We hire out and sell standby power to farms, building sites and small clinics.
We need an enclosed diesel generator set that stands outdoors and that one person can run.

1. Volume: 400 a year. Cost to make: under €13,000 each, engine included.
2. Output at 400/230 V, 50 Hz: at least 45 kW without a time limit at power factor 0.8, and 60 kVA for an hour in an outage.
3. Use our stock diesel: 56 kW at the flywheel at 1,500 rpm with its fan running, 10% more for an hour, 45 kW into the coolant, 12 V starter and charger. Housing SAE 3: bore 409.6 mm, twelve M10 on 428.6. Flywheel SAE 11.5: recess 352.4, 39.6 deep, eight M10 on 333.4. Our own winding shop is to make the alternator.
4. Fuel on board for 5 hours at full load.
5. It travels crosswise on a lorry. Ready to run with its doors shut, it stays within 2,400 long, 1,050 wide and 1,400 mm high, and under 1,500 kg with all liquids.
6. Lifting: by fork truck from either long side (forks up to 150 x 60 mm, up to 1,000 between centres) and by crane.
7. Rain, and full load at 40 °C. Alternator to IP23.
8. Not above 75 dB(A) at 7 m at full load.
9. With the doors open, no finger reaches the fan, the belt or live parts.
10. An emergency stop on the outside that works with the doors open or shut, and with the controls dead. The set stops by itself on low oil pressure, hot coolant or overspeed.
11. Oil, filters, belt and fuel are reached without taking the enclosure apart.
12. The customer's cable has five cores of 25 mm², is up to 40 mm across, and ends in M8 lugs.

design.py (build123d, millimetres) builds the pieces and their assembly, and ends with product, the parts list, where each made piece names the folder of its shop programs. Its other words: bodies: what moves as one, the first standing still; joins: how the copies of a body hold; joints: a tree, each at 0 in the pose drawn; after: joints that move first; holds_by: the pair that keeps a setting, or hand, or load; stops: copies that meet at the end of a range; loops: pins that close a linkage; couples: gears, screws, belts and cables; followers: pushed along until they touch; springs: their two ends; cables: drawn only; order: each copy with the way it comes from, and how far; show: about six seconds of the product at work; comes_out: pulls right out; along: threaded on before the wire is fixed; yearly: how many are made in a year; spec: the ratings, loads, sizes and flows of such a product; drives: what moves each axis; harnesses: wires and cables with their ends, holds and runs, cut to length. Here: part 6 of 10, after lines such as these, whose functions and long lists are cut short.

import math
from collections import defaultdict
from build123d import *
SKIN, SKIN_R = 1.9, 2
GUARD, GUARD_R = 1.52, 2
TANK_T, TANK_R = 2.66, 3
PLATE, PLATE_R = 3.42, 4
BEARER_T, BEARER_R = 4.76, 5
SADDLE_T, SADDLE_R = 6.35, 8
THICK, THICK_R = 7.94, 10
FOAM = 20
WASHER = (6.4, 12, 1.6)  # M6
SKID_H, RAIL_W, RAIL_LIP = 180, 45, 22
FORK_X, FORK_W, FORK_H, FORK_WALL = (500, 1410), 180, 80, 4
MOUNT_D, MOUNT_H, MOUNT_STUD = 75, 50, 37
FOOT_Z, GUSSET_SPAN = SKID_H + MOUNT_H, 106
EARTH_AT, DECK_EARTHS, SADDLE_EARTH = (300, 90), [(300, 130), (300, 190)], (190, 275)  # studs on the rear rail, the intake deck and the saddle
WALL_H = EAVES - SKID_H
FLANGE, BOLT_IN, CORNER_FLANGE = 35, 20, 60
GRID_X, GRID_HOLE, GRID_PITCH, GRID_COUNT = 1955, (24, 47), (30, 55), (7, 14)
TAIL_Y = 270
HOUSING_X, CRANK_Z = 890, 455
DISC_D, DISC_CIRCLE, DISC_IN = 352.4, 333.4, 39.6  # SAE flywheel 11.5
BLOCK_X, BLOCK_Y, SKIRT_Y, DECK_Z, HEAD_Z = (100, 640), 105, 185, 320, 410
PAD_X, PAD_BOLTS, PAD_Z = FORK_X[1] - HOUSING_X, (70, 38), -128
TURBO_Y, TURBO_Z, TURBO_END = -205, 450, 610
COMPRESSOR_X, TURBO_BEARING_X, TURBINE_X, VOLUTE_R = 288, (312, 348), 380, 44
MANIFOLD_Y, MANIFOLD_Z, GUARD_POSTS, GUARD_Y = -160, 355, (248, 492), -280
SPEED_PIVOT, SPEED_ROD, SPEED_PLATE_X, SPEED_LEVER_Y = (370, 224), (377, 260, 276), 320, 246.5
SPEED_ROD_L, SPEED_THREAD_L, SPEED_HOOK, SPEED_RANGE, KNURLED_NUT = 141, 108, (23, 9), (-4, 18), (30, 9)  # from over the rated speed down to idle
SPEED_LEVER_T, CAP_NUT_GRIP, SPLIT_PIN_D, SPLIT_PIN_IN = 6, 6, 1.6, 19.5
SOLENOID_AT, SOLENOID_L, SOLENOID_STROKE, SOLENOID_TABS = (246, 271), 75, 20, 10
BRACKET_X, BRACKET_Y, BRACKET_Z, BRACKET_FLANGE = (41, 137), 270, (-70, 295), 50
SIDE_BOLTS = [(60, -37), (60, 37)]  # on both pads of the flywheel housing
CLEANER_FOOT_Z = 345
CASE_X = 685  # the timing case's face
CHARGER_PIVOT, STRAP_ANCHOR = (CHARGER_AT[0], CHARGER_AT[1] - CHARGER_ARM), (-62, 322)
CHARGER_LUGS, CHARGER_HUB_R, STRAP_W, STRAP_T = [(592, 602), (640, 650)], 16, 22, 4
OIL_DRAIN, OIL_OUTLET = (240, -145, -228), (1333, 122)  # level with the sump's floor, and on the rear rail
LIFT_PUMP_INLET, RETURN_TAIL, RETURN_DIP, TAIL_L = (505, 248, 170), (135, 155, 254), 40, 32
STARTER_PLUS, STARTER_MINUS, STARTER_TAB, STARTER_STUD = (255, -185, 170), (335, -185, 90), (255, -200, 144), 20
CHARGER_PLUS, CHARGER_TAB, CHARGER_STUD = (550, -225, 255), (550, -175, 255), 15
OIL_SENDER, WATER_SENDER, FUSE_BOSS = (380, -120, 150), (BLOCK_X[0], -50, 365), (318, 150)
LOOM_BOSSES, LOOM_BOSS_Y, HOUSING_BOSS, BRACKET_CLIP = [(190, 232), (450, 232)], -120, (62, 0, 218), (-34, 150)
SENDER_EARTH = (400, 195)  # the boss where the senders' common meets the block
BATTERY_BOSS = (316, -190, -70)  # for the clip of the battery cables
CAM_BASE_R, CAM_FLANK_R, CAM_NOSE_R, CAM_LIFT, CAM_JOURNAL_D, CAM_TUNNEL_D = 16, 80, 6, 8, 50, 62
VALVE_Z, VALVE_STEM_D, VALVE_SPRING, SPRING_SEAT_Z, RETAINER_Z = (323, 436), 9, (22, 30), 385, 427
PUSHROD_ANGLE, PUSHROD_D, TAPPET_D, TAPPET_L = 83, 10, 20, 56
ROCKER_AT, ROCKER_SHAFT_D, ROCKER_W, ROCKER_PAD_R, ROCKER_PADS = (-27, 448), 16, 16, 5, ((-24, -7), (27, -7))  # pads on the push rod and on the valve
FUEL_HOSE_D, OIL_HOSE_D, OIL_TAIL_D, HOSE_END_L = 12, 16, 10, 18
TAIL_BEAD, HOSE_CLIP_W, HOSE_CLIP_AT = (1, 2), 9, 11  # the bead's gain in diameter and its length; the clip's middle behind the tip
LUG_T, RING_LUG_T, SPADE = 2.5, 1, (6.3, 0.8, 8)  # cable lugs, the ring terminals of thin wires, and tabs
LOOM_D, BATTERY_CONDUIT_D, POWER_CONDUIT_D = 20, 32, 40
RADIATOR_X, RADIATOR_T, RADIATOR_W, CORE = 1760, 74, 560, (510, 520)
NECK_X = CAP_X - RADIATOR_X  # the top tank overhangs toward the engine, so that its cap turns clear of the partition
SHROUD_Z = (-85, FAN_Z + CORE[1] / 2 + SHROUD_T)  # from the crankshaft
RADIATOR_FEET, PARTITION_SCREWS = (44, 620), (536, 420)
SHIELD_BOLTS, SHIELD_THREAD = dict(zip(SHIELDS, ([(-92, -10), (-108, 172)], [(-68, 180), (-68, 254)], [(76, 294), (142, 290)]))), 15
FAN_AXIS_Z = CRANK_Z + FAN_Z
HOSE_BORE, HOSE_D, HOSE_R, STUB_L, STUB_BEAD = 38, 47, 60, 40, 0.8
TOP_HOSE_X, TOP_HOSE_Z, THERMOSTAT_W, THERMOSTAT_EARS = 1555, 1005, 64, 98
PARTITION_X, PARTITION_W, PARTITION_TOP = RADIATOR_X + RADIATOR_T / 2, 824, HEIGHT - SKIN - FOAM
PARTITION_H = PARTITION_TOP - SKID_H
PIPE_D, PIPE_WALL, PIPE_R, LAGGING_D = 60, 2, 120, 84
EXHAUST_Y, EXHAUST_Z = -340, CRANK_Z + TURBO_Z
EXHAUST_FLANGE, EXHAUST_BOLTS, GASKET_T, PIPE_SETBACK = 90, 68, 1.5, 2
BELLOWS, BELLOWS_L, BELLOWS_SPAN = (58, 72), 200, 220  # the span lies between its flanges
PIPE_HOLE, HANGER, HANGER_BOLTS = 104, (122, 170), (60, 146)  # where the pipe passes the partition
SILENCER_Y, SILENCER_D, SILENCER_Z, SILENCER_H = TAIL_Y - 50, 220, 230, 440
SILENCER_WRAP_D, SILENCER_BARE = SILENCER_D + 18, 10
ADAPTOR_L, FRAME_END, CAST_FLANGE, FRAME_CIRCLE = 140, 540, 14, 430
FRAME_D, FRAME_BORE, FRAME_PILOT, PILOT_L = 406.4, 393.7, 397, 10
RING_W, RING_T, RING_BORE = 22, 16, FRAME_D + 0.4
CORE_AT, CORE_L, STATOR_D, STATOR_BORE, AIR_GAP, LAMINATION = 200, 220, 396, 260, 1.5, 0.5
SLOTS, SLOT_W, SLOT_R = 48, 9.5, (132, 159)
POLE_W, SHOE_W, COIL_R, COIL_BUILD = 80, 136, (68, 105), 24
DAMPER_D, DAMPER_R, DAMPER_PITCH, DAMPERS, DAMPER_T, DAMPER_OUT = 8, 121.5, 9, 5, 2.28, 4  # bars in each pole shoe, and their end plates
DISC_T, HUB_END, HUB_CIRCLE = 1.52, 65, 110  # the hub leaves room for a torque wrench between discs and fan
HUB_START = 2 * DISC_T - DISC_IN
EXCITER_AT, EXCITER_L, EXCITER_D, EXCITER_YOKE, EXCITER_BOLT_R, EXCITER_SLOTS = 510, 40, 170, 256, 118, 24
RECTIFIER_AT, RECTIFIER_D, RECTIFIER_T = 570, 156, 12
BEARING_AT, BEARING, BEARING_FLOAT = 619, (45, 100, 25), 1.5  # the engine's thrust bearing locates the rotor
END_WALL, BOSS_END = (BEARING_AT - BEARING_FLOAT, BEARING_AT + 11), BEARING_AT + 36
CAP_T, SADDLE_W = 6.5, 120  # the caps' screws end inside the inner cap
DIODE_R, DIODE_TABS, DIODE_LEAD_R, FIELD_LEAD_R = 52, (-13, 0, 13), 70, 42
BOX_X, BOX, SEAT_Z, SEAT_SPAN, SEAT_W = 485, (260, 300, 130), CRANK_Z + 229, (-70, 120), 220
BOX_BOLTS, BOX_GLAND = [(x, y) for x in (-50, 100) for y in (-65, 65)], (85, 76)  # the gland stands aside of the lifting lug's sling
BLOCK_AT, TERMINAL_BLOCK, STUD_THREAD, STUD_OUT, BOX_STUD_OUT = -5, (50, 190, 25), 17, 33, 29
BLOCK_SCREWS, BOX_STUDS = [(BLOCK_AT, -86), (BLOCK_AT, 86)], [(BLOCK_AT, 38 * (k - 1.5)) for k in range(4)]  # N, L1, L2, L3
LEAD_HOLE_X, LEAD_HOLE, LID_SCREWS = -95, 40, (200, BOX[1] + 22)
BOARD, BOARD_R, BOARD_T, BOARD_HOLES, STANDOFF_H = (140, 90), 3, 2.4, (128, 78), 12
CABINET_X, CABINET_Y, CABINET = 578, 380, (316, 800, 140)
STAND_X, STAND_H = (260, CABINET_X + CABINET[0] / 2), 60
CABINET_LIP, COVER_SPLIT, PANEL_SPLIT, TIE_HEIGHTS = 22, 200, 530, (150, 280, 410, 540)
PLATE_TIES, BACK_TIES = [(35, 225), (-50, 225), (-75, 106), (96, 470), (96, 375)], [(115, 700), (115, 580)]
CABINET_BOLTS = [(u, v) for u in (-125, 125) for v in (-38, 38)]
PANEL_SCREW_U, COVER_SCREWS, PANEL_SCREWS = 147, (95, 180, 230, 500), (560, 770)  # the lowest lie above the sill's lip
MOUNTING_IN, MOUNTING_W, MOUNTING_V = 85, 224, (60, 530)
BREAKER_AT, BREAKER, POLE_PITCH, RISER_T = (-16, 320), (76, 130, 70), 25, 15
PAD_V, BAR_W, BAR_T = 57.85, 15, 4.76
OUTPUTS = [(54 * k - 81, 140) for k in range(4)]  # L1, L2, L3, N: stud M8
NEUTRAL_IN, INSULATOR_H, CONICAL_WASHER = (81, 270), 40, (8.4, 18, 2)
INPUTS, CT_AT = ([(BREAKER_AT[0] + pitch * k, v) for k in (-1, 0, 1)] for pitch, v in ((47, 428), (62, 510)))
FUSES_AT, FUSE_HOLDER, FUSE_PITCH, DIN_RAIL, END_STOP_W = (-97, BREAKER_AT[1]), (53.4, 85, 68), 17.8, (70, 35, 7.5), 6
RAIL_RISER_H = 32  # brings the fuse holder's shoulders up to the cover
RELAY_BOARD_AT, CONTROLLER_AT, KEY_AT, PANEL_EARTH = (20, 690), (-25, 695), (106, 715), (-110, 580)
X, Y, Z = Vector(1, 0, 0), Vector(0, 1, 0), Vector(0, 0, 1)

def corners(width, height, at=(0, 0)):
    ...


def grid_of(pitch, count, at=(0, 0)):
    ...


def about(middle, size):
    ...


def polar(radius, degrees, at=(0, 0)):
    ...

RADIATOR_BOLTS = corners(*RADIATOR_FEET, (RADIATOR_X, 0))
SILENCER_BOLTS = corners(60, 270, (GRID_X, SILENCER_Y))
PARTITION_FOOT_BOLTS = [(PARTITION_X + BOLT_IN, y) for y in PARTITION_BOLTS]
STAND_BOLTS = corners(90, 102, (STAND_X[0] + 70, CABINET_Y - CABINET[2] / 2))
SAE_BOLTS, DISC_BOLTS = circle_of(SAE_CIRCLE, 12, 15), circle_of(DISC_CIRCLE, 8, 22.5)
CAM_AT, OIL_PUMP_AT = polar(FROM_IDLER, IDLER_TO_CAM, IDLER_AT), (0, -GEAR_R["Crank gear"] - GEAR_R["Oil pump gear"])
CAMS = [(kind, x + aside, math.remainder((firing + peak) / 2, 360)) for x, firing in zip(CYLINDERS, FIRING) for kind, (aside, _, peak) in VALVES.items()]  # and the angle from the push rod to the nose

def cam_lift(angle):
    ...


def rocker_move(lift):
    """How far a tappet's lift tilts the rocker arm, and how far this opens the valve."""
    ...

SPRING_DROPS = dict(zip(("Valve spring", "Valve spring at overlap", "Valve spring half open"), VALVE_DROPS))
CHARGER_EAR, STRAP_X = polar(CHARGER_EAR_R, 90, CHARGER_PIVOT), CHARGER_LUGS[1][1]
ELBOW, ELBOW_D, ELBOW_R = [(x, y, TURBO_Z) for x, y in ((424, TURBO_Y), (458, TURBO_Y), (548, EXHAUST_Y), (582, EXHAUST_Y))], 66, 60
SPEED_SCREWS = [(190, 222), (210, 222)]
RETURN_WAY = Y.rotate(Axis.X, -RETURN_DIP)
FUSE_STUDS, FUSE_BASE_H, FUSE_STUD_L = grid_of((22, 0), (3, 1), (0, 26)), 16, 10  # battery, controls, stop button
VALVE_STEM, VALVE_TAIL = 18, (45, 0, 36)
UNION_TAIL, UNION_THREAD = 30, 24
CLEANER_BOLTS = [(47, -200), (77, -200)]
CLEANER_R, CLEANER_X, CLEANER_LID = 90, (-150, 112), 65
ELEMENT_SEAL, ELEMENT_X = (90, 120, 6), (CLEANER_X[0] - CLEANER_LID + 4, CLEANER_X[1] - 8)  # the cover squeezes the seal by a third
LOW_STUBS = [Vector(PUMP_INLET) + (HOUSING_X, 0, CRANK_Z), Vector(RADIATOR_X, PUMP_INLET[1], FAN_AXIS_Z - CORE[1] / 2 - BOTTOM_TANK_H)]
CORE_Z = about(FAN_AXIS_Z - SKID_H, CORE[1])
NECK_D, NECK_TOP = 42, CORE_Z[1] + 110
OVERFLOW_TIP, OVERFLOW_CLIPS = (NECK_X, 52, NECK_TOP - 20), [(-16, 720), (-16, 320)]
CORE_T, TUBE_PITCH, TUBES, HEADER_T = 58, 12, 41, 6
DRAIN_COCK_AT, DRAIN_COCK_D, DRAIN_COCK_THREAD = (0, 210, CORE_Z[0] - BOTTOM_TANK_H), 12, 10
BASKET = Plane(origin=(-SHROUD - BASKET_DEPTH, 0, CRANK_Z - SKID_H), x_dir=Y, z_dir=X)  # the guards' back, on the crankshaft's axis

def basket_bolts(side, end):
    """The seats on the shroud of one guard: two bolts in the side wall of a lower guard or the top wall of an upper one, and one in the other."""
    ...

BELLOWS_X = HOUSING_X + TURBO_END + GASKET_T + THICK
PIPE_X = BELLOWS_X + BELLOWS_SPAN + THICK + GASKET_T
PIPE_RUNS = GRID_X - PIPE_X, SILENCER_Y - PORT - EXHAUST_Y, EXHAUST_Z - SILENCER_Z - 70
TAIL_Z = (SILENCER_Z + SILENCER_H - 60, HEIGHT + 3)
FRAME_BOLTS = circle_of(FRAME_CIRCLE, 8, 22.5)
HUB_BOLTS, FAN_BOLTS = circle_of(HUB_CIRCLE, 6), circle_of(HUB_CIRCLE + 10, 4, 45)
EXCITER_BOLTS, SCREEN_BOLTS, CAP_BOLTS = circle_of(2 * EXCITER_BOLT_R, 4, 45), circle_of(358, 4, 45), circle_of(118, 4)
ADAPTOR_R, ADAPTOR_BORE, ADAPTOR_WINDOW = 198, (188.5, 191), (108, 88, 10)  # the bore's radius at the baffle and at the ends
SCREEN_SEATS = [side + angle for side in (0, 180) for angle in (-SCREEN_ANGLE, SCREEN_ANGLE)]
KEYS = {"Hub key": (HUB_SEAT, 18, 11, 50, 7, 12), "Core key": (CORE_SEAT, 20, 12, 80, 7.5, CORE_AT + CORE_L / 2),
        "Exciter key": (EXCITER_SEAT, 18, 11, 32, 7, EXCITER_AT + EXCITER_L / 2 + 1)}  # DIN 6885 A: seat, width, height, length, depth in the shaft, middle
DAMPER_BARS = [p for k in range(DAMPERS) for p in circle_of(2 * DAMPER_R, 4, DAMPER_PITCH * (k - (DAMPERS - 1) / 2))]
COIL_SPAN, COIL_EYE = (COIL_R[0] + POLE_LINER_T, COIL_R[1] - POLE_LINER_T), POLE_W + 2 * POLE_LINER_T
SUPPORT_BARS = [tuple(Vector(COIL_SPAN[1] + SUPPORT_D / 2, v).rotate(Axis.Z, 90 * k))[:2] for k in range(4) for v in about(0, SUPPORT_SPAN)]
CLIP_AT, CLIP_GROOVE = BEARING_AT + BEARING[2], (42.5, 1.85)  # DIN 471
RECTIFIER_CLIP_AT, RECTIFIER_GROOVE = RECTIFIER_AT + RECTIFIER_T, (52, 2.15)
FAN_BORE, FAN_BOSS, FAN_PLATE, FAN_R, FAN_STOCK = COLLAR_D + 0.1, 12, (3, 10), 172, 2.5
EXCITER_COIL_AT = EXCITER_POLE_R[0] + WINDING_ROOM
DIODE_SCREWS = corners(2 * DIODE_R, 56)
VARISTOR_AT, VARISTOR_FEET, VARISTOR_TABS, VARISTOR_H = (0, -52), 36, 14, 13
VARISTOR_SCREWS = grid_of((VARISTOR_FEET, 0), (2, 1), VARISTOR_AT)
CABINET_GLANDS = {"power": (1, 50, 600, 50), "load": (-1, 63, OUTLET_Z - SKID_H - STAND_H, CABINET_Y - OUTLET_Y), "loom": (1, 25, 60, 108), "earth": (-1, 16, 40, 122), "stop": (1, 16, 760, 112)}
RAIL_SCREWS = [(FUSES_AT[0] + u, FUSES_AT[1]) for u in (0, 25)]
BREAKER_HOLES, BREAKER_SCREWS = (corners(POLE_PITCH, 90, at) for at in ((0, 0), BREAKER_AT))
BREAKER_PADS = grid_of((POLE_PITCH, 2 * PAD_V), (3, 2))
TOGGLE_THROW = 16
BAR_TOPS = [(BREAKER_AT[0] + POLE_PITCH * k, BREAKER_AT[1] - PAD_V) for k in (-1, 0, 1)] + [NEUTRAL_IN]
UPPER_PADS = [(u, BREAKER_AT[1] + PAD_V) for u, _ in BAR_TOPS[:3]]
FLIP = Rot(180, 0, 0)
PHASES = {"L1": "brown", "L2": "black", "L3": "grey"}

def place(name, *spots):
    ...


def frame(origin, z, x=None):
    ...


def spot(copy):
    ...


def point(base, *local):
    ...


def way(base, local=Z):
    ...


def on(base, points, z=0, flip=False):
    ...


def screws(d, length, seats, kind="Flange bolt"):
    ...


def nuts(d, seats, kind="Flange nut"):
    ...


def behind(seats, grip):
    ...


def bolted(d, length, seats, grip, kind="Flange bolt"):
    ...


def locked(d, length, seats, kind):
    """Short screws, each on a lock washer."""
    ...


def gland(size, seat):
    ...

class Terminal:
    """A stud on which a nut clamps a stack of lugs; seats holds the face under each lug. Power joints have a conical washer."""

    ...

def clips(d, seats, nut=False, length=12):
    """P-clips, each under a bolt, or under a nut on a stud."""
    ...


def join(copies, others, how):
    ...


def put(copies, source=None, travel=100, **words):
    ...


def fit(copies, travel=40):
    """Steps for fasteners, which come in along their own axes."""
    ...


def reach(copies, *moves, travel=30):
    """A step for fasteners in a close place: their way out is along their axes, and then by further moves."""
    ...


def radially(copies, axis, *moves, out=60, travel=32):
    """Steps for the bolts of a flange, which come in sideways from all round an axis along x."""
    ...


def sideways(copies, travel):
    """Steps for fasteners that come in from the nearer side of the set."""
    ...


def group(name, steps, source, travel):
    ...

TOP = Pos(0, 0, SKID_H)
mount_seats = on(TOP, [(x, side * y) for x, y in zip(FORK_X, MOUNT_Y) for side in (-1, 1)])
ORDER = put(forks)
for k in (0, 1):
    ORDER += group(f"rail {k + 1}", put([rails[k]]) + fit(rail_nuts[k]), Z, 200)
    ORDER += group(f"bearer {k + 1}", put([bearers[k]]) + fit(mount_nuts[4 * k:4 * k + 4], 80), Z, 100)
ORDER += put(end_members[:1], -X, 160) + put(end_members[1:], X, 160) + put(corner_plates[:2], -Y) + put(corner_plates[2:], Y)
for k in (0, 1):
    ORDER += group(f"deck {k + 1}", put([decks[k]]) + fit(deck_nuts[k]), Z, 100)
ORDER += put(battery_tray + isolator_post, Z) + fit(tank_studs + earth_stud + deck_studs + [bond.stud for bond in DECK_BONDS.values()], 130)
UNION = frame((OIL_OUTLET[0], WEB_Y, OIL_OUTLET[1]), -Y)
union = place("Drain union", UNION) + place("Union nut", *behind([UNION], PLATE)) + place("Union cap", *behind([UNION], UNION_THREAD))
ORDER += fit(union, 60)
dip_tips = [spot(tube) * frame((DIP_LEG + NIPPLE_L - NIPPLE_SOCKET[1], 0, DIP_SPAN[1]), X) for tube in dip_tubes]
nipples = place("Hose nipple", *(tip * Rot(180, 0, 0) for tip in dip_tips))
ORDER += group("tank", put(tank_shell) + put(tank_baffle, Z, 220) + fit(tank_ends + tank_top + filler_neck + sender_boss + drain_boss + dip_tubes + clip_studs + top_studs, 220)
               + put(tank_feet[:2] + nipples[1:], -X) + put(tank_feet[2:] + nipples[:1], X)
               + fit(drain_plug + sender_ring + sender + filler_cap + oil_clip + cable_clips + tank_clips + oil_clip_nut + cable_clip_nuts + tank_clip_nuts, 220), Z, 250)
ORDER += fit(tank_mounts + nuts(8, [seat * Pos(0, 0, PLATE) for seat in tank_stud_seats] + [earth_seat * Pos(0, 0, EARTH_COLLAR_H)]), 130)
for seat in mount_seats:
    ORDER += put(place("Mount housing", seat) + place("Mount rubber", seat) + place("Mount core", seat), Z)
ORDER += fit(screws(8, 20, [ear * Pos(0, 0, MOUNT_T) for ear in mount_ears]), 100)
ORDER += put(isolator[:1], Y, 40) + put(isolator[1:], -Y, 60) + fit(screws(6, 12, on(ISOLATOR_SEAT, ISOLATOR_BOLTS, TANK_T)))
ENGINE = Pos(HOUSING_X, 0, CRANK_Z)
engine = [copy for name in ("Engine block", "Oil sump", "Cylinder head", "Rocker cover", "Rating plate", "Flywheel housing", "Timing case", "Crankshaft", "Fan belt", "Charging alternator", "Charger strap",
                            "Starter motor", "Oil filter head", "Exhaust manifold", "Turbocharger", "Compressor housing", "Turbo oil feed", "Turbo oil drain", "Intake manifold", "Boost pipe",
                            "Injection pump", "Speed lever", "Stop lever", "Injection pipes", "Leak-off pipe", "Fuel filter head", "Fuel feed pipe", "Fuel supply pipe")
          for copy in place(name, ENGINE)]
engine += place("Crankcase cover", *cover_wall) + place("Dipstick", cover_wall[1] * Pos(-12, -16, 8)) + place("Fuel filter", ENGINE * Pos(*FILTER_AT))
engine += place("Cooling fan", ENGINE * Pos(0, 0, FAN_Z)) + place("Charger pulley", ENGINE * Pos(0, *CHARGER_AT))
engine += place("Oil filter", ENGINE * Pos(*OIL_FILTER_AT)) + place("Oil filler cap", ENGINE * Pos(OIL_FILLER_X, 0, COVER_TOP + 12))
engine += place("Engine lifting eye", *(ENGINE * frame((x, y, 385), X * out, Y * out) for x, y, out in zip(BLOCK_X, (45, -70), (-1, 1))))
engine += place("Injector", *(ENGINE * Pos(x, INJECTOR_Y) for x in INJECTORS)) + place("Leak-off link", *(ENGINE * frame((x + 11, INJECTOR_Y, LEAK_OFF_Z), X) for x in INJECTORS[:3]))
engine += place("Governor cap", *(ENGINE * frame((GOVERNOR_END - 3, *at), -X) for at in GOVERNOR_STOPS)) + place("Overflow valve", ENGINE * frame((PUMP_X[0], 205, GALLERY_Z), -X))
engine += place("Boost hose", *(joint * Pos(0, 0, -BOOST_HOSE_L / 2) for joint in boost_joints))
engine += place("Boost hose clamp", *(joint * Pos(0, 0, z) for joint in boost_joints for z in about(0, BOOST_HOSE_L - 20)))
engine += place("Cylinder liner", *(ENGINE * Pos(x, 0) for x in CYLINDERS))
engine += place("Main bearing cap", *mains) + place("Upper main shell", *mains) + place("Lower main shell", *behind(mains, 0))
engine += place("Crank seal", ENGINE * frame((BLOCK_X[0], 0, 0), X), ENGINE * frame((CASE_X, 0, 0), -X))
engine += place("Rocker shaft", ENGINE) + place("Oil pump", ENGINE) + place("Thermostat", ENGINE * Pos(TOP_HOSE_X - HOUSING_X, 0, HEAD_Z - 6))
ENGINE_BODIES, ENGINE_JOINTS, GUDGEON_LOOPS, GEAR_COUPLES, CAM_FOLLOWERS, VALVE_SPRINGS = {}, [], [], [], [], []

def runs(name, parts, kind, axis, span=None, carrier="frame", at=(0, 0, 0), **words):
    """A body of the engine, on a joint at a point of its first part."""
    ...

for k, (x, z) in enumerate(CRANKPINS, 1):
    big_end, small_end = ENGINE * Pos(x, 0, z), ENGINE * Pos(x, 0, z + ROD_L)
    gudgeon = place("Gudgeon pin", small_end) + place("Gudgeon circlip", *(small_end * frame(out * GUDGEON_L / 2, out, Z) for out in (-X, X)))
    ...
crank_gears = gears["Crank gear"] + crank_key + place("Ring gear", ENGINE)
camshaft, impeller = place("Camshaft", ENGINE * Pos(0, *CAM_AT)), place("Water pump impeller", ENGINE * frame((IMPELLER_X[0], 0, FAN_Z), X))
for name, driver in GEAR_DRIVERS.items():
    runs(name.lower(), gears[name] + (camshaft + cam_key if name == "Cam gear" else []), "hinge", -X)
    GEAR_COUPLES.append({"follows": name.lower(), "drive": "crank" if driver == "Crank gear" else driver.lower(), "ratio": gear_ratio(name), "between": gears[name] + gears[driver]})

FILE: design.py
for k, (kind, x, angle) in enumerate(CAMS, 1):
    lift = cam_lift(angle)
    (tilt, drop), (full_tilt, full_drop) = rocker_move(lift), rocker_move(CAM_LIFT)
    face, stem = ENGINE * Pos(x, *polar(CAM_BASE_R + lift, PUSHROD_ANGLE, CAM_AT)) * Rot(PUSHROD_ANGLE - 90, 0, 0), ENGINE * Pos(x, 0, -drop)
    tappet, push_rod, rocker, valve = place("Tappet", face), place("Push rod", face), place("Rocker arm", ENGINE * Pos(x, *ROCKER_AT) * Rot(-tilt, 0, 0)), place(f"{kind} valve", stem)
    runs(f"tappet {k}", tappet + push_rod, "slide", way(face), (-lift, CAM_LIFT - lift))
    runs(f"rocker {k}", rocker, "hinge", -X, (-tilt, full_tilt - tilt))
    runs(f"valve {k}", valve + place("Spring retainer", stem), "slide", -Z, (-drop, full_drop - drop))
    CAM_FOLLOWERS += [{"joint": f"{name} {k}", "between": pair, "toward": -1} for name, pair in (("tappet", tappet + camshaft), ("rocker", rocker + push_rod), ("valve", valve + rocker))]
    spring = place(min(SPRING_DROPS, key=lambda name: abs(SPRING_DROPS[name] - drop)), ENGINE * Pos(x, 0, SPRING_SEAT_Z))
    VALVE_SPRINGS.append({"copy": spring[0], "from": ["frame", point(ENGINE, x, 0, SPRING_SEAT_Z)], "to": [f"valve {k}", point(stem, 0, 0, RETAINER_Z)]})
    engine += spring
runs("turbo", place("Turbo rotor", ENGINE * frame((0, TURBO_Y, TURBO_Z), X)), "hinge", X, at=(0, 0, sum(TURBO_BEARING_X) / 2), holds_by="load")

# ---- What the set's maker fits to the engine
ENGINE_STEPS = put(engine + crank_gears + impeller + sum(ENGINE_BODIES.values(), []))
ENGINE_STEPS += fit(bolted(10, 70, [ENGINE * frame((CHARGER_LUGS[0][0], *CHARGER_PIVOT), -X)], STRAP_X - CHARGER_LUGS[0][0]), 72)
ENGINE_STEPS += fit(screws(8, 12, on(ENGINE * frame((STRAP_X + STRAP_T, 0, 0), X, Y), [STRAP_ANCHOR, CHARGER_EAR])), 20)
CASE_FACE = ENGINE * frame((CASE_X, 0, 0), X, Y)
for (name, bolts), path in zip(SHIELD_BOLTS.items(), ([[0, 0, -20], [0, -300, 0]], [[0, 0, 300]], [[0, 340, 0]])):
    ENGINE_STEPS += put(place(name, CASE_FACE), path=path) + sideways(screws(6, 16, on(CASE_FACE, bolts, PLATE)), 55)
for side in (-1, 1):
    engine_foot = place("Engine foot", frame((FORK_X[1], side * SKIRT_Y, FOOT_Z), Z, X * side))
    gussets = place("Foot gusset", *(spot(engine_foot[0]) * frame((x, THICK, THICK), X, Y) for x in about(0, GUSSET_SPAN)))
    join(gussets, engine_foot, "weld")
    ENGINE_STEPS += group(engine_foot[0].lower(), put(engine_foot) + put(gussets, Z, 140), Y * side, 200)
    ENGINE_STEPS += fit(screws(12, 25, on(ENGINE * frame((PAD_X, side * (SKIRT_Y + THICK), PAD_Z), Y * side, X), corners(*PAD_BOLTS))))
speed_face = [ENGINE * frame((SPEED_PLATE_X, *p), -X) for p in (SPEED_ROD[1:], *SPEED_SCREWS)]
knurled_nuts = place("Knurled nut", *behind(speed_face[:1], PLATE), speed_face[0])
ROD = ENGINE * Pos(*SPEED_ROD)
speed_rod, cap_nut = place("Speed rod", ROD), nuts(6, [ROD * frame((CAP_NUT_GRIP - SPEED_ROD_L, 0, 0), -X)], "Cap nut")
hook_washer = place("Washer M6", ENGINE * frame((SPEED_ROD[0], SPEED_LEVER_Y - SPEED_LEVER_T / 2 - 0.4, SPEED_ROD[2]), -Y))
split_pin = place("Split pin", ROD * Pos(0, -SPLIT_PIN_IN))
ENGINE_STEPS += group("speed setter", put(speed_rod) + put(knurled_nuts[:1], -X, 130) + put(place("Speed plate", ENGINE * Pos(SPEED_PLATE_X, 0)), -X, 130)
                      + put(knurled_nuts[1:], -X, 130) + fit(cap_nut), Y, 150) + fit(screws(6, 16, speed_face[1:]), 25) + reach(hook_washer, Z * 60, travel=7) + put(split_pin, in_place="opened")
SOLENOID = ENGINE * frame((BRACKET_X[1] - TANK_T, *SOLENOID_AT), X)
power_clip, power_clip_bolt = clips(POWER_CONDUIT_D, [ENGINE * frame((BRACKET_X[0], BRACKET_Y + BRACKET_CLIP[0], BRACKET_CLIP[1]), -X, Y)])
power_clip_nut = nuts(6, behind([spot(power_clip[0])], TANK_T))
ENGINE_STEPS += group("stop solenoid", put(place("Solenoid bracket", ENGINE * Pos(0, BRACKET_Y))) + put(place("Stop solenoid", SOLENOID) + place("Solenoid plunger", SOLENOID), -X, 160)
                      + fit(place("Solenoid nut", SOLENOID * Pos(0, 0, TANK_T)) + power_clip + power_clip_bolt, 70) + reach(power_clip_nut, -Y * 60), Y, 100)
ENGINE_STEPS += fit(screws(10, 20, [ENGINE * frame((x, BRACKET_Y, z), Y) for x, z in SIDE_BOLTS]))
ENGINE_STEPS += put(place("Air cleaner bracket", ENGINE * Pos(0, -230)), -Y, 150) + fit(screws(10, 20, [ENGINE * frame((x, -230 - PLATE, z), -Y) for x, z in SIDE_BOLTS]))
INTAKE = ENGINE * frame((0, TURBO_Y, TURBO_Z), X, Z)
intake_hose, intake_clamps = place("Intake hose", INTAKE * Pos(0, 0, 125)), place("Intake hose clamp", INTAKE * Pos(0, 0, 141), INTAKE * Pos(0, 0, 239))
air_cleaner = place("Air cleaner", ENGINE) + place("Air cleaner cover", INTAKE * Pos(0, 0, CLEANER_X[0]))
air_cleaner += place("Air filter element", INTAKE * Pos(0, 0, ELEMENT_X[0])) + place("Element seal", INTAKE * Pos(0, 0, ELEMENT_X[1]))
join(intake_clamps, intake_hose, "clamp")
join(intake_hose, air_cleaner[:1] + ["Compressor housing-1"], "press")  # stretched over the stubs and squeezed by the clamps
ENGINE_STEPS += group("intake hose", put(intake_hose) + put(intake_clamps, X, 140), -X, 300) + put(air_cleaner, -X, 200)
ENGINE_STEPS += fit(screws(8, 16, on(ENGINE, CLEANER_BOLTS, CLEANER_FOOT_Z - PLATE, True)))
SLANT = ENGINE * frame((Vector(ELBOW[1]) + ELBOW[2]) / 2, Vector(ELBOW[2]) - ELBOW[1], Z)
elbow_lagging, elbow_clamps = place("Elbow lagging", ENGINE), place("Lagging clamp", *(SLANT * Pos(0, 0, z) for z in about(0, 80)))
join(elbow_lagging, ["Turbocharger-1"], "linked")  # wound on
join(elbow_clamps, elbow_lagging, "clamp")
ENGINE_STEPS += put(elbow_lagging, in_place="wound") + put(elbow_clamps, in_place="opened") + put(place("Heat guard", ENGINE * Pos(0, GUARD_Y)), -Y, 200)
ENGINE_STEPS += fit(screws(8, 16, [ENGINE * frame((x, GUARD_Y - GUARD, MANIFOLD_Z), -Y) for x in GUARD_POSTS]), 120)
VALVE = ENGINE * frame(OIL_DRAIN, -Y, X)
oil_valve = place("Oil drain valve", VALVE) + place("Oil drain lever", VALVE)
ENGINE_STEPS += put(oil_valve, -Y)
oil_sender, water_sender = place("Oil pressure sender", ENGINE * frame(OIL_SENDER, -Y)), place("Temperature sender", ENGINE * frame(WATER_SENDER, -X))
housing_clip, housing_clip_bolt = clips(LOOM_D, [ENGINE * frame(HOUSING_BOSS, Z, -X)])
block_clips, block_clip_bolts = clips(LOOM_D, [ENGINE * frame((x, LOOM_BOSS_Y - SKIN, z), -Y, Z) for x, z in LOOM_BOSSES], length=16)
battery_clip, battery_clip_bolt = clips(BATTERY_CONDUIT_D, [ENGINE * frame(BATTERY_BOSS, -Y, -X)])
engine_clips, engine_clip_bolts = housing_clip + block_clips + battery_clip, housing_clip_bolt + block_clip_bolts + battery_clip_bolt
ENGINE_STEPS += put(place("Loom shield", ENGINE * Pos(0, LOOM_BOSS_Y)), -Y, 200)
loom_fuse = place("Loom fuse", ENGINE * frame((FUSE_BOSS[0], LOOM_BOSS_Y, FUSE_BOSS[1]), -Y, X))
ENGINE_STEPS += fit(oil_sender + water_sender + engine_clips + loom_fuse + engine_clip_bolts + screws(6, 12, [spot(loom_fuse[0]) * Pos(0, 0, 3)]), 130)
starter_plus = Terminal("Starter motor-1", 8, ENGINE * frame(STARTER_PLUS, X), [LUG_T, LUG_T, RING_LUG_T])
starter_minus = Terminal("Starter motor-1", 8, ENGINE * frame(STARTER_MINUS, X), [LUG_T, RING_LUG_T])
charger_plus = Terminal("Charging alternator-1", 6, ENGINE * frame(CHARGER_PLUS, -X), [LUG_T])
fuse_in, control_fuse, stop_fuse = (Terminal(loom_fuse[0], 5, seat, [RING_LUG_T]) for seat in on(spot(loom_fuse[0]), FUSE_STUDS, FUSE_BASE_H))
COMMON_SEAT = ENGINE * frame((SENDER_EARTH[0], LOOM_BOSS_Y, SENDER_EARTH[1]), -Y, X)
common_bolt = screws(6, 12, [COMMON_SEAT * Pos(0, 0, RING_LUG_T)])

# ---- Alternator
ALT = ENGINE * frame((0, 0, 0), -X, -Y)


def along(z, angle=0):
    return ALT * Pos(0, 0, z) * Rot(0, 0, angle)


stator_frame = place("Stator frame", along(ADAPTOR_L))
frame_rings = place("Frame ring", along(ADAPTOR_L), along(FRAME_END - RING_T))
saddle, lug = place("Alternator saddle", Pos(FORK_X[0], 0, FOOT_Z)), place("Lifting lug", frame((660, 0, CRANK_Z + FRAME_D / 2), -Y, X))
SEAT = Pos(BOX_X, 0, SEAT_Z)
box_seat, seat_nuts = place("Box seat", SEAT * FLIP), nuts(6, behind(on(SEAT, BOX_BOLTS + BLOCK_SCREWS), PLATE), "Weld nut")
join(seat_nuts, box_seat, "weld")

stator_core, stator_winding = place("Stator core", along(CORE_AT)), place("Stator winding", along(CORE_AT))
join(frame_rings + saddle + lug + box_seat, stator_frame, "weld")
saddle_stud = screws(8, 20, [frame((FORK_X[0] - SADDLE_W / 2, *SADDLE_EARTH), -X)], "Earth stud")
join(saddle_stud, saddle, "weld")
join(stator_core, stator_frame, "press")
slot_seats = [along(CORE_AT, 360 * k / SLOTS) for k in range(SLOTS)]
slot_liners, slot_wedges = place("Slot liner", *slot_seats), place("Slot wedge", *slot_seats)
join(slot_liners, stator_core, "glue")  # varnish
join(slot_liners + slot_wedges, stator_winding, "glue")
ALTERNATOR_STEPS = put(stator_frame) + put(frame_rings[:1], X) + put(frame_rings[1:], -X) + put(saddle, -Z, 150) + put(lug, Z) + fit(saddle_stud, 150)
ALTERNATOR_STEPS += group("box seat", put(box_seat) + fit(seat_nuts, 70), Z, 100)  # the weldment is now bored and faced in one setting
ALTERNATOR_STEPS += group("wound stator", put(stator_core) + put(slot_liners, X, 250) + put(stator_winding, in_place="wound") + put(slot_wedges, X, 300), X, 400)
stator_pins = place("Stator pin", *(along(CORE_AT + CORE_L / 2, angle) * frame((FRAME_D / 2, 0, 0), X) for angle in (0, 180)))
join(stator_pins, stator_core, "press")
ALTERNATOR_STEPS += fit(stator_pins) + put(place("Adaptor", ALT), X, 200) + radially(screws(10, 30, on(ALT, FRAME_BOLTS, ADAPTOR_L - CAST_FLANGE, True)), ALT)

shaft = place("Rotor shaft", ALT)
keys = [copy for name, (seat, _, _, _, depth, middle) in KEYS.items() for copy in place(name, ALT * frame((0, seat / 2 - depth, middle), Y, Z))]
rotor_core = place("Rotor core", along(CORE_AT))
field_coils = place("Field coil", *(along(CORE_AT + CORE_L / 2, 90 * k) * frame((COIL_SPAN[0], 0, 0), X, Y) for k in range(4)))
damper_bars, support_bars = place("Damper bar", *on(ALT, DAMPER_BARS, CORE_AT)), place("Coil support bar", *on(ALT, SUPPORT_BARS, CORE_AT))
damper_plates = place("Damper plate", along(CORE_AT - DAMPER_T), along(CORE_AT + CORE_L))
poles = [along(CORE_AT + CORE_L / 2, 90 * k) * Pos(sum(COIL_R) / 2, 0) for k in range(4)]
pole_liners = place("Pole liner", *(pole * frame(Y * side * POLE_W / 2, Y * side, Z) for pole in poles for side in (-1, 1)))
cheeks = [place("Pole cheek", *(pole * frame(Z * side * (CORE_L / 2 + DAMPER_T), Z * side, X) for pole in poles)) for side in (-1, 1)]
coil_wedges = [place("Coil wedge", *(along(z, 90 * k) for k in range(4))) for z in about(CORE_AT + CORE_L / 2, CORE_L / 2)]
armature, exciter_winding = place("Exciter armature", along(EXCITER_AT)), place("Exciter winding", along(EXCITER_AT))
rectifier, varistor = place("Rectifier disc", along(RECTIFIER_AT)), place("Varistor", *on(ALT, [VARISTOR_AT], RECTIFIER_AT + RECTIFIER_T))
diodes = [place(f"{kind} diode module", along(RECTIFIER_AT + RECTIFIER_T, angle) * Pos(DIODE_R, 0))[0] for kind, angle in (("Forward", 0), ("Reverse", 180))]
rectifier_clip = place("Rectifier circlip", along(RECTIFIER_CLIP_AT))
diode_screws = locked(5, 16, on(ALT, DIODE_SCREWS + VARISTOR_SCREWS, RECTIFIER_AT + RECTIFIER_T + 4), "Pan screw")
bearing = place("Bearing inner ring", along(BEARING_AT)) + place("Bearing outer ring", along(BEARING_AT))
circlip, inner_cap = place("Circlip", along(CLIP_AT)), place("Inner bearing cap", along(END_WALL[0] - SADDLE_T))
hub, alternator_fan = place("Coupling hub", along(HUB_START)), place("Alternator fan", along(HUB_END))
fan_bolts = screws(8, 25, on(ALT, FAN_BOLTS, HUB_END + FAN_BOSS))
discs, clamp_ring = place("Coupling disc", along(DISC_T - DISC_IN), along(-DISC_IN)), place("Disc clamp ring", along(-DISC_IN - BEARER_T))
hub_bolts = screws(12, 25, on(ALT, HUB_BOLTS, -DISC_IN - BEARER_T, True))
disc_bolts = locked(10, 20, on(ALT, DISC_BOLTS, HUB_START), "Cap screw")
join(rotor_core + armature + rectifier + hub + bearing[:1], shaft, "press")
join(circlip + rectifier_clip, shaft, "snap")
join(damper_bars, damper_plates, "solder")  # silver brazed with a torch
join(pole_liners + support_bars + coil_wedges[0] + coil_wedges[1], rotor_core, "glue")  # the wound rotor is impregnated as one
for k in range(4):
    join(pole_liners[2 * k:2 * k + 2] + [cheeks[0][k], cheeks[1][k]], [field_coils[k]], "glue")
POLE_WHEEL_STEPS = put(rotor_core) + put(damper_bars, X, 240) + put(damper_plates[:1], X) + put(damper_plates[1:], -X) + put(pole_liners, X, 240) + put(cheeks[0], X) + put(cheeks[1], -X)
POLE_WHEEL_STEPS += put(field_coils, in_place="wound") + put(support_bars, X, 320) + put(coil_wedges[0], X, 130) + put(coil_wedges[1], -X, 130)
join(exciter_winding, armature, "glue")
rotor = shaft + keys + rotor_core + field_coils + armature + exciter_winding + rectifier + rectifier_clip + diodes + varistor + diode_screws + bearing[:1] + circlip
rotor += damper_bars + damper_plates + support_bars + pole_liners + cheeks[0] + cheeks[1] + coil_wedges[0] + coil_wedges[1]
rotor += hub + alternator_fan + fan_bolts + discs + clamp_ring + hub_bolts + disc_bolts
ALTERNATOR_STEPS += group("rotor", put(shaft) + fit(keys) + group("pole wheel", POLE_WHEEL_STEPS, -X, 500)
                          + group("exciter rotor", put(armature) + put(exciter_winding, in_place="wound"), -X, 160)
                          + group("rectifier", put(rectifier) + fit(diodes + varistor + diode_screws), -X, 100) + put(rectifier_clip, -X) + put(inner_cap, -X) + put(bearing, -X) + put(circlip, -X)
                          + group("hub", put(hub) + fit(alternator_fan + fan_bolts, 70), X, 130)
                          + put(discs[:1], X) + put(discs[1:], X) + put(clamp_ring, X) + fit(hub_bolts), X, 560)

exciter_stator = place("Exciter stator", along(EXCITER_AT))
exciter_coils = place("Exciter coil", *(along(EXCITER_AT + EXCITER_L / 2, 45 * k) * frame((EXCITER_COIL_AT, 0, 0), X, Y) for k in range(8)))
join(exciter_coils, exciter_stator, "glue")
ALTERNATOR_STEPS += group("free end", put(place("End bracket", along(FRAME_END))) + group("exciter field", put(exciter_stator) + put(exciter_coils, in_place="wound"), X, 100)
                          + fit(screws(6, 50, on(ALT, EXCITER_BOLTS, EXCITER_AT, True), "Cap screw"), 70), -X, 200)
ALTERNATOR_STEPS += fit(screws(10, 30, on(ALT, FRAME_BOLTS, FRAME_END + CAST_FLANGE)))
ALTERNATOR_STEPS += fit(place("Inlet screen", along(END_WALL[1])) + place("Wave washer", along(CLIP_AT)) + place("Bearing cap", along(BOSS_END))
                        + screws(6, 12, on(ALT, SCREEN_BOLTS, END_WALL[1] + GUARD)) + screws(6, 50, on(ALT, CAP_BOLTS, BOSS_END + CAP_T), "Cap screw"), 70)

terminal_box = place("Terminal box", SEAT)
lid_nuts = nuts(5, on(SEAT, corners(*LID_SCREWS), BOX[2] - SKIN, True), "Clinch nut")
BOX_WALL = SEAT * frame((0, -BOX[1] / 2, BOX[2] / 2 + 5), Y, -X)
box_standoffs = place("Standoff", *on(BOX_WALL, corners(*BOARD_HOLES)))
join(lid_nuts + box_standoffs, terminal_box, "press")
box_gland = gland(50, SEAT * frame((BOX[0] / 2, *BOX_GLAND), X, Y))
regulator = place("Regulator board", BOX_WALL * Pos(0, 0, STANDOFF_H))
ALTERNATOR_STEPS += group("terminal box", put(terminal_box) + fit(lid_nuts + box_standoffs + box_gland + regulator
                                                                  + screws(4, 8, on(BOX_WALL, corners(*BOARD_HOLES), STANDOFF_H + BOARD_T), "Pan screw")), Z, 100)
lead_bush = place("Lead bush", SEAT * Pos(LEAD_HOLE_X, 0, SKIN))
join(lead_bush, terminal_box, "glue")  # bedded in sealant
BLOCK_TOP = SEAT * Pos(0, 0, SKIN + TERMINAL_BLOCK[2])
box_studs, box_stud_nuts = place("Terminal stud", *on(BLOCK_TOP, BOX_STUDS, BOX_STUD_OUT)), nuts(8, on(BLOCK_TOP, BOX_STUDS))
ALTERNATOR_STEPS += fit(lead_bush + screws(6, 12, on(SEAT, BOX_BOLTS, SKIN)) + place("Terminal block", SEAT * Pos(0, 0, SKIN))
                        + place("Washer M6", *on(BLOCK_TOP, BLOCK_SCREWS)) + screws(6, 40, on(BLOCK_TOP, BLOCK_SCREWS, WASHER[2]), "Cap screw")
                        + box_studs + box_stud_nuts, 150)
box_terminals = {net: Terminal(stud, 8, seat, [LUG_T] * 2 + [RING_LUG_T] * (net in ("N", "L1")), True) for net, stud, seat in zip(("N", *PHASES), box_studs, on(BLOCK_TOP, BOX_STUDS, 8))}
BOX_LID_STEPS = put(place("Terminal box lid", SEAT * Pos(0, 0, BOX[2] + SKIN) * FLIP), Z, 40) + fit(locked(5, 12, on(SEAT, corners(*LID_SCREWS), BOX[2] + SKIN), "Pan screw"))

DISC_STEPS = []
for washer, bolt in zip(disc_bolts, disc_bolts[len(DISC_BOLTS):]):  # on a bit with an extension, through the adaptor's windows in front of the fan
    at = spot(bolt).position
    to_window = [0, round(math.copysign(167, at.Y) - at.Y, 2), round(CRANK_Z + math.copysign(70, at.Z - CRANK_Z) - at.Z, 2)]
    DISC_STEPS += [{"group": bolt.lower(), "steps": put([bolt]) + put([washer], X, 30)}] + put([f"@{bolt.lower()}"], path=[[-88, 0, 0], to_window, [0, math.copysign(200, at.Y), 0]])
screen_seats = [along(ADAPTOR_L / 2, angle) * frame((ADAPTOR_R + GUARD, 0, 0), X) for angle in SCREEN_SEATS]
ORDER += group("power unit", ENGINE_STEPS + group("alternator", ALTERNATOR_STEPS, -X, 300)
               + radially(screws(10, 30, on(ALT, SAE_BOLTS, CAST_FLANGE)), ALT) + DISC_STEPS
               + put(place("Outlet screen", along(ADAPTOR_L / 2)), -Y, 150) + put(place("Outlet screen", along(ADAPTOR_L / 2, 180)), Y, 150) + fit(screws(6, 12, screen_seats)), Z, 200)
for seat, t in zip(mount_seats, (SADDLE_T, SADDLE_T, THICK, THICK)):
    ORDER += reach(nuts(12, [seat * Pos(0, 0, MOUNT_H + t)]), Y * math.copysign(100, seat.position.Y), X * 120, travel=MOUNT_STUD)

# ---- Cooling
RADIATOR = TOP * Pos(RADIATOR_X, 0)
stub_x = RADIATOR_X + NECK_X - (RADIATOR_T + STUB_L) / 2
top_hose, bottom_hose = place("Top hose", Pos(TOP_HOSE_X, 0, TOP_HOSE_Z)), place("Bottom hose", Pos(LOW_STUBS[0]))
top_clamps = place("Coolant hose clamp", frame((TOP_HOSE_X, 0, TOP_HOSE_Z - 104), Z, (Y - X).normalized()), frame((stub_x, 0, TOP_HOSE_Z), X, Z))
bottom_clamps = place("Coolant hose clamp", *(frame(stub - Z * STUB_L / 2, Z, screw) for stub, screw in zip(LOW_STUBS, (Y, -X))))
join(top_clamps, top_hose, "clamp")
join(bottom_clamps, bottom_hose, "clamp")
ORDER += group("top hose", put(top_hose) + put(top_clamps[:1], -Z) + put(top_clamps[1:], X), Z, 200)
radiator, radiator_core = place("Radiator", RADIATOR), place("Radiator core", RADIATOR)
radiator_fins = place("Radiator fin", *on(RADIATOR, grid_of((0, TUBE_PITCH), (1, TUBES + 1)), sum(CORE_Z) / 2))
join(radiator_core, radiator, "solder")
join(radiator_fins, radiator_core, "solder")
join(top_hose, radiator + ["Cylinder head-1"], "press")  # both hoses are stretched over their stubs and squeezed by the clamps
join(bottom_hose, radiator + ["Timing case-1"], "press")
ORDER += put(radiator + radiator_core + radiator_fins + place("Radiator cap", RADIATOR * Pos(NECK_X, 0, NECK_TOP)) + place("Radiator drain cock", RADIATOR * Pos(DRAIN_COCK_AT)), X, 500)
ORDER += fit(screws(8, 20, on(TOP, RADIATOR_BOLTS, 5)))
ORDER += [{"group": "bottom hose", "steps": put(bottom_hose) + put(bottom_clamps, Z, 50)}] + put(["@bottom hose"], path=[[0, 0, -STUB_L - 2], [0, -60, 0], [400, 0, 0]])
GUARDS = RADIATOR * BASKET.location


def guard_bolts(side, end):
    return screws(6, 12, [GUARDS * seat.location * Pos(0, 0, TANK_T) for seat in basket_bolts(side, end)])


for name, side in (("Front fan guard", -1), ("Fan guard", 1)):
    ORDER += put(place(name, GUARDS), Y * side, 450) + fit(guard_bolts(side, SHROUD_Z[1]), 25)

# ---- Ends and clips of the fuel, oil drain and overflow hoses
TAILS = {"pickup": (nipples[0], dip_tips[0]), "tank return": (nipples[1], dip_tips[1]), "lift pump": ("Injection pump-1", ENGINE * frame(LIFT_PUMP_INLET, -Z)),
         "filter return": ("Fuel filter head-1", ENGINE * frame(RETURN_TAIL, RETURN_WAY) * Pos(0, 0, TAIL_L)), "overflow": (radiator[0], RADIATOR * frame(OVERFLOW_TIP, Y)),
         "oil drain": (oil_valve[0], VALVE * frame(VALVE_TAIL, X)), "oil outlet": (union[0], UNION * Pos(0, 0, UNION_TAIL))}
hose_ends = {}
for name, (host, tip) in TAILS.items():
    end = place("Oil hose end" if "oil" in name else "Return hose end" if "return" in name else "Hose end", tip)
    clip = place("Oil hose clip" if "oil" in name else "Hose clip", tip * Pos(0, 0, -HOSE_CLIP_AT))
    hose_ends[name] = end[0]
    join(end, [host], "press")  # stretched over the bead and squeezed by the clip
    join(clip, end, "clamp")
    ORDER += group(f"{name} hose end", put(end) + put(clip, way(tip), 30), way(tip), 30)
overflow_clips, overflow_bolts = clips(FUEL_HOSE_D, [RADIATOR * frame((x, RADIATOR_W / 2, z), Y, X) for x, z in OVERFLOW_CLIPS])
ORDER += fit(overflow_clips + overflow_bolts, 30)

# ---- Partition and exhaust
partition = place("Partition", frame((PARTITION_X, 0, SKID_H + PARTITION_H / 2), X, Y))
STRIP_X = PARTITION_X + BOLT_IN
strips = place("Partition strip", *(frame((STRIP_X - side * FOAM / 2, side * PARTITION_W / 2, SKID_H + WALL_H / 2), X * side, Y * side) for side in (-1, 1)))
join(strips, partition, "glue")
HANGER_SEAT = frame((PARTITION_X + SKIN, EXHAUST_Y, EXHAUST_Z), X, Y)
hanger_nuts = nuts(6, behind(on(HANGER_SEAT, corners(*HANGER_BOLTS)), SKIN), "Weld nut")
join(hanger_nuts, partition, "weld")
ORDER += group("partition", put(partition) + fit(hanger_nuts) + put(strips[:1], -Y) + put(strips[1:], Y), X, 400)
ORDER += fit(screws(8, 16, on(TOP, PARTITION_FOOT_BOLTS, SKIN)) + screws(8, 16, on(frame((PARTITION_X, 0, FAN_AXIS_Z), X, Y), corners(*PARTITION_SCREWS), SKIN)))
EXHAUST = frame((0, EXHAUST_Y, EXHAUST_Z), X, Y)
flange_holes = corners(EXHAUST_BOLTS, EXHAUST_BOLTS)
cuffs = about(BELLOWS_X + BELLOWS_SPAN / 2, BELLOWS_L)
bellows, collars = place("Exhaust bellows", EXHAUST * Pos(0, 0, cuffs[0])), place("Bellows collar", EXHAUST * Pos(0, 0, cuffs[0]), EXHAUST * Pos(0, 0, cuffs[1]) * FLIP)
bellows_flanges = place("Pipe flange", *(EXHAUST * Pos(0, 0, x) for x in (BELLOWS_X - THICK, BELLOWS_X + BELLOWS_SPAN)))
gaskets = place("Exhaust gasket", *(EXHAUST * Pos(0, 0, x - GASKET_T) for x in (BELLOWS_X - THICK, PIPE_X)))
join(bellows, collars, "weld")  # TIG
BELLOWS_STEPS = put(bellows)
for collar, flange, source in zip(collars, bellows_flanges, (-X, X)):
    join([collar], [flange], "weld")  # with 309L filler
    BELLOWS_STEPS += put([collar], source) + put([flange], source)
ORDER += put(gaskets[:1], -Y, 200) + group("bellows", BELLOWS_STEPS, -Y, 200)
ORDER += radially(screws(8, 20, on(EXHAUST, flange_holes, BELLOWS_X)) + screws(8, 30, on(EXHAUST, flange_holes, BELLOWS_X + BELLOWS_SPAN, True)), EXHAUST, -Y * 200, out=18) + put(gaskets[1:], X, 40)
SILENCER = Pos(GRID_X, SILENCER_Y, SILENCER_Z)
shell, silencer_top = place("Silencer shell", SILENCER), place("Silencer top", SILENCER * Pos(0, 0, SILENCER_H))
silencer_bottom, stand = place("Silencer bottom", SILENCER * Pos(0, 0, -TANK_T)), place("Silencer stand", SILENCER * Pos(0, 0, -TANK_T) * FLIP)
baffles = place("Silencer baffle", SILENCER * Pos(0, 0, 170), SILENCER * Pos(0, 0, 290))
exhaust_pipe, pipe_flange = place("Exhaust pipe", Pos(PIPE_X, EXHAUST_Y, EXHAUST_Z)), place("Pipe flange", EXHAUST * Pos(0, 0, PIPE_X))
tail_pipe, lagging = place("Tail pipe", Pos(GRID_X, TAIL_Y, TAIL_Z[0])), place("Exhaust lagging", spot(exhaust_pipe[0]))
hanger = place("Pipe hanger", HANGER_SEAT)
TAIL = Pos(GRID_X, TAIL_Y, TAIL_Z[1])
rain_cap = place("Rain cap clamp", TAIL) + place("Rain cap flap", TAIL)
join(baffles + silencer_top + silencer_bottom, shell, "weld")
join(exhaust_pipe + tail_pipe, silencer_top, "weld")
join(stand, silencer_bottom, "weld")
join(pipe_flange + hanger, exhaust_pipe, "weld")  # the hanger with 309L filler
lagging_clamps = place("Lagging clamp", *(frame((GRID_X, EXHAUST_Y + y, EXHAUST_Z), Y, Z) for y in (PIPE_R + 15, PIPE_RUNS[1] - PIPE_R - 15)))
join(lagging, exhaust_pipe, "linked")  # wound on
join(lagging_clamps, lagging, "clamp")
wrap = place("Silencer lagging", SILENCER * Pos(0, 0, SILENCER_BARE))
wrap_bands = place("Silencer band", *(SILENCER * Pos(0, 0, z) * Rot(0, 0, 180) for z in about(SILENCER_H / 2, 370)))
join(wrap, shell, "linked")  # wound on
join(wrap_bands, wrap, "clamp")
join(rain_cap[:1], tail_pipe, "clamp")
ORDER += group("silencer", put(shell) + put(baffles[:1], -Z, 200) + put(baffles[1:], Z, 200) + put(silencer_top, Z) + put(silencer_bottom, -Z) + put(stand, -Z)
               + put(exhaust_pipe, Z, 400) + put(tail_pipe, Z, 400) + put(hanger, -X) + put(pipe_flange, -X)
               + put(lagging + wrap, in_place="wound") + put(lagging_clamps + wrap_bands, in_place="opened"), X, 500)
ORDER += fit(screws(8, 16, on(TOP, SILENCER_BOLTS, PLATE)), 22) + radially(nuts(8, on(EXHAUST, flange_holes, PIPE_X + THICK)), EXHAUST, -Y * 200, out=15, travel=20)
jacket, jacket_clamps = place("Bellows jacket", EXHAUST), place("Jacket clamp", *(EXHAUST * Pos(0, 0, x) * Rot(0, 0, 90) for x in about(sum(cuffs) / 2, BELLOWS_L - 50)))
join(jacket_clamps, jacket, "clamp")
ORDER += fit(screws(6, 12, on(HANGER_SEAT, corners(*HANGER_BOLTS), SKIN))) + put(jacket, in_place="wound") + put(jacket_clamps, in_place="opened")

# ---- Control cabinet
STAND = TOP * Pos(CABINET_X, CABINET_Y - CABINET[2] / 2, STAND_H)
FRONT = frame((CABINET_X, CABINET_Y, SKID_H + STAND_H), -Y, X)
FACE = FRONT * Pos(0, 0, MOUNTING_IN)


def facing(points, out=0, base=FACE):
    """Seats that look at the operator, out in front of the mounting plate."""
    return [base * Pos(u, v, -out) * Rot(0, 180, 0) for u, v in points]


cabinet = place("Cabinet body", FRONT)
cabinet_base, cabinet_top = place("Cabinet base", STAND), place("Cabinet top", STAND * Pos(0, 0, CABINET[1] - SKIN))
cabinet_stand, stand_nuts = place("Cabinet stand", STAND * FLIP), nuts(8, behind(on(STAND, CABINET_BOLTS), PLATE), "Weld nut")
sleeves = place("Stand sleeve", *on(TOP, STAND_BOLTS, STAND_H - PLATE, True))
join(stand_nuts + sleeves, cabinet_stand, "weld")
ORDER += group("cabinet stand", put(cabinet_stand) + fit(stand_nuts + sleeves, 80), Y, 250) + fit(screws(8, 80, on(TOP, STAND_BOLTS, STAND_H)), 90)
panel_holes = [(u, v) for u in (-PANEL_SCREW_U, PANEL_SCREW_U) for v in COVER_SCREWS + PANEL_SCREWS]
panel_nuts = nuts(5, on(FRONT, panel_holes, SKIN), "Clinch nut")
join(cabinet_base + cabinet_top, cabinet, "weld")
join(panel_nuts, cabinet, "press")
cabinet_glands = {name: gland(size, FRONT * frame((side * CABINET[0] / 2, *at), X * side)) for name, (side, size, *at) in CABINET_GLANDS.items()}
RELAY_SEAT = facing([RELAY_BOARD_AT], -CABINET[2], FRONT)[0]
relay_standoffs, relay_board = place("Standoff", *on(RELAY_SEAT, corners(*BOARD_HOLES))), place("Relay board", RELAY_SEAT * Pos(0, 0, STANDOFF_H))
left_mounts, right_mounts = (place("Tie mount", *(FRONT * frame((side * (CABINET[0] / 2 - SKIN), v, depth), X * -side, Z) for v in TIE_HEIGHTS)) for side, depth in ((-1, 60), (1, 108)))
top_mount = place("Tie mount", FRONT * frame((60, CABINET[1] - SKIN, 115), -Y, Z))
back_mounts = place("Tie mount", *facing(BACK_TIES, SKIN - CABINET[2], FRONT))
join(top_mount, cabinet_top, "glue")
join(relay_standoffs, cabinet, "press")
join(left_mounts + right_mounts + back_mounts, cabinet, "glue")
ORDER += group("cabinet", put(cabinet) + fit(panel_nuts + relay_standoffs) + put(cabinet_base, -Z) + put(cabinet_top, Z) + fit(sum(cabinet_glands.values(), []) + left_mounts + right_mounts + back_mounts + top_mount)
               + fit(relay_board + screws(4, 8, on(RELAY_SEAT, corners(*BOARD_HOLES), STANDOFF_H + BOARD_T), "Pan screw"), 150), Y, 250)
ORDER += fit(screws(8, 16, on(STAND, CABINET_BOLTS, PLATE)))
mounting_plate = place("Mounting plate", FACE)
breaker_nuts = nuts(5, on(FACE, BREAKER_SCREWS + RAIL_SCREWS, SKIN), "Clinch nut")
join(breaker_nuts, mounting_plate, "press")
BREAKER_BACK, RAIL_FACE = facing([BREAKER_AT], RISER_T)[0], facing([FUSES_AT], RAIL_RISER_H + DIN_RAIL[2])[0]
breaker = place("Breaker", BREAKER_BACK) + place("Breaker pad", *on(BREAKER_BACK, BREAKER_PADS)) + place("Breaker toggle", BREAKER_BACK * Pos(0, -TOGGLE_THROW / 2))
din_rail, fuse_holder = place("DIN rail", *facing([FUSES_AT], RAIL_RISER_H)), place("Fuse holder", RAIL_FACE)
end_stops = place("End stop", *on(RAIL_FACE, grid_of((FUSE_HOLDER[0] + END_STOP_W, 0), (2, 1))))
join(end_stops, din_rail, "clamp")
insulator_at, BAR_FACE = OUTPUTS + [NEUTRAL_IN], INSULATOR_H + BAR_T
bars = [copy for name, seat in zip(("Busbar L1", "Busbar L2", "Busbar L3", "Neutral busbar"), on(FACE, BAR_TOPS, -BAR_FACE)) for copy in place(name, seat)]
spreaders = place("Outer spreader", FACE * Pos(*UPPER_PADS[0], -BAR_FACE) * Rot(0, 0, 180))
spreaders += [place(f"{name} spreader", seat)[0] for name, seat in zip(("Middle", "Outer"), on(FACE, UPPER_PADS[1:], -INSULATOR_H, True))]
input_studs = screws(8, 25, on(FACE, INPUTS, -INSULATOR_H), "Clinch stud")
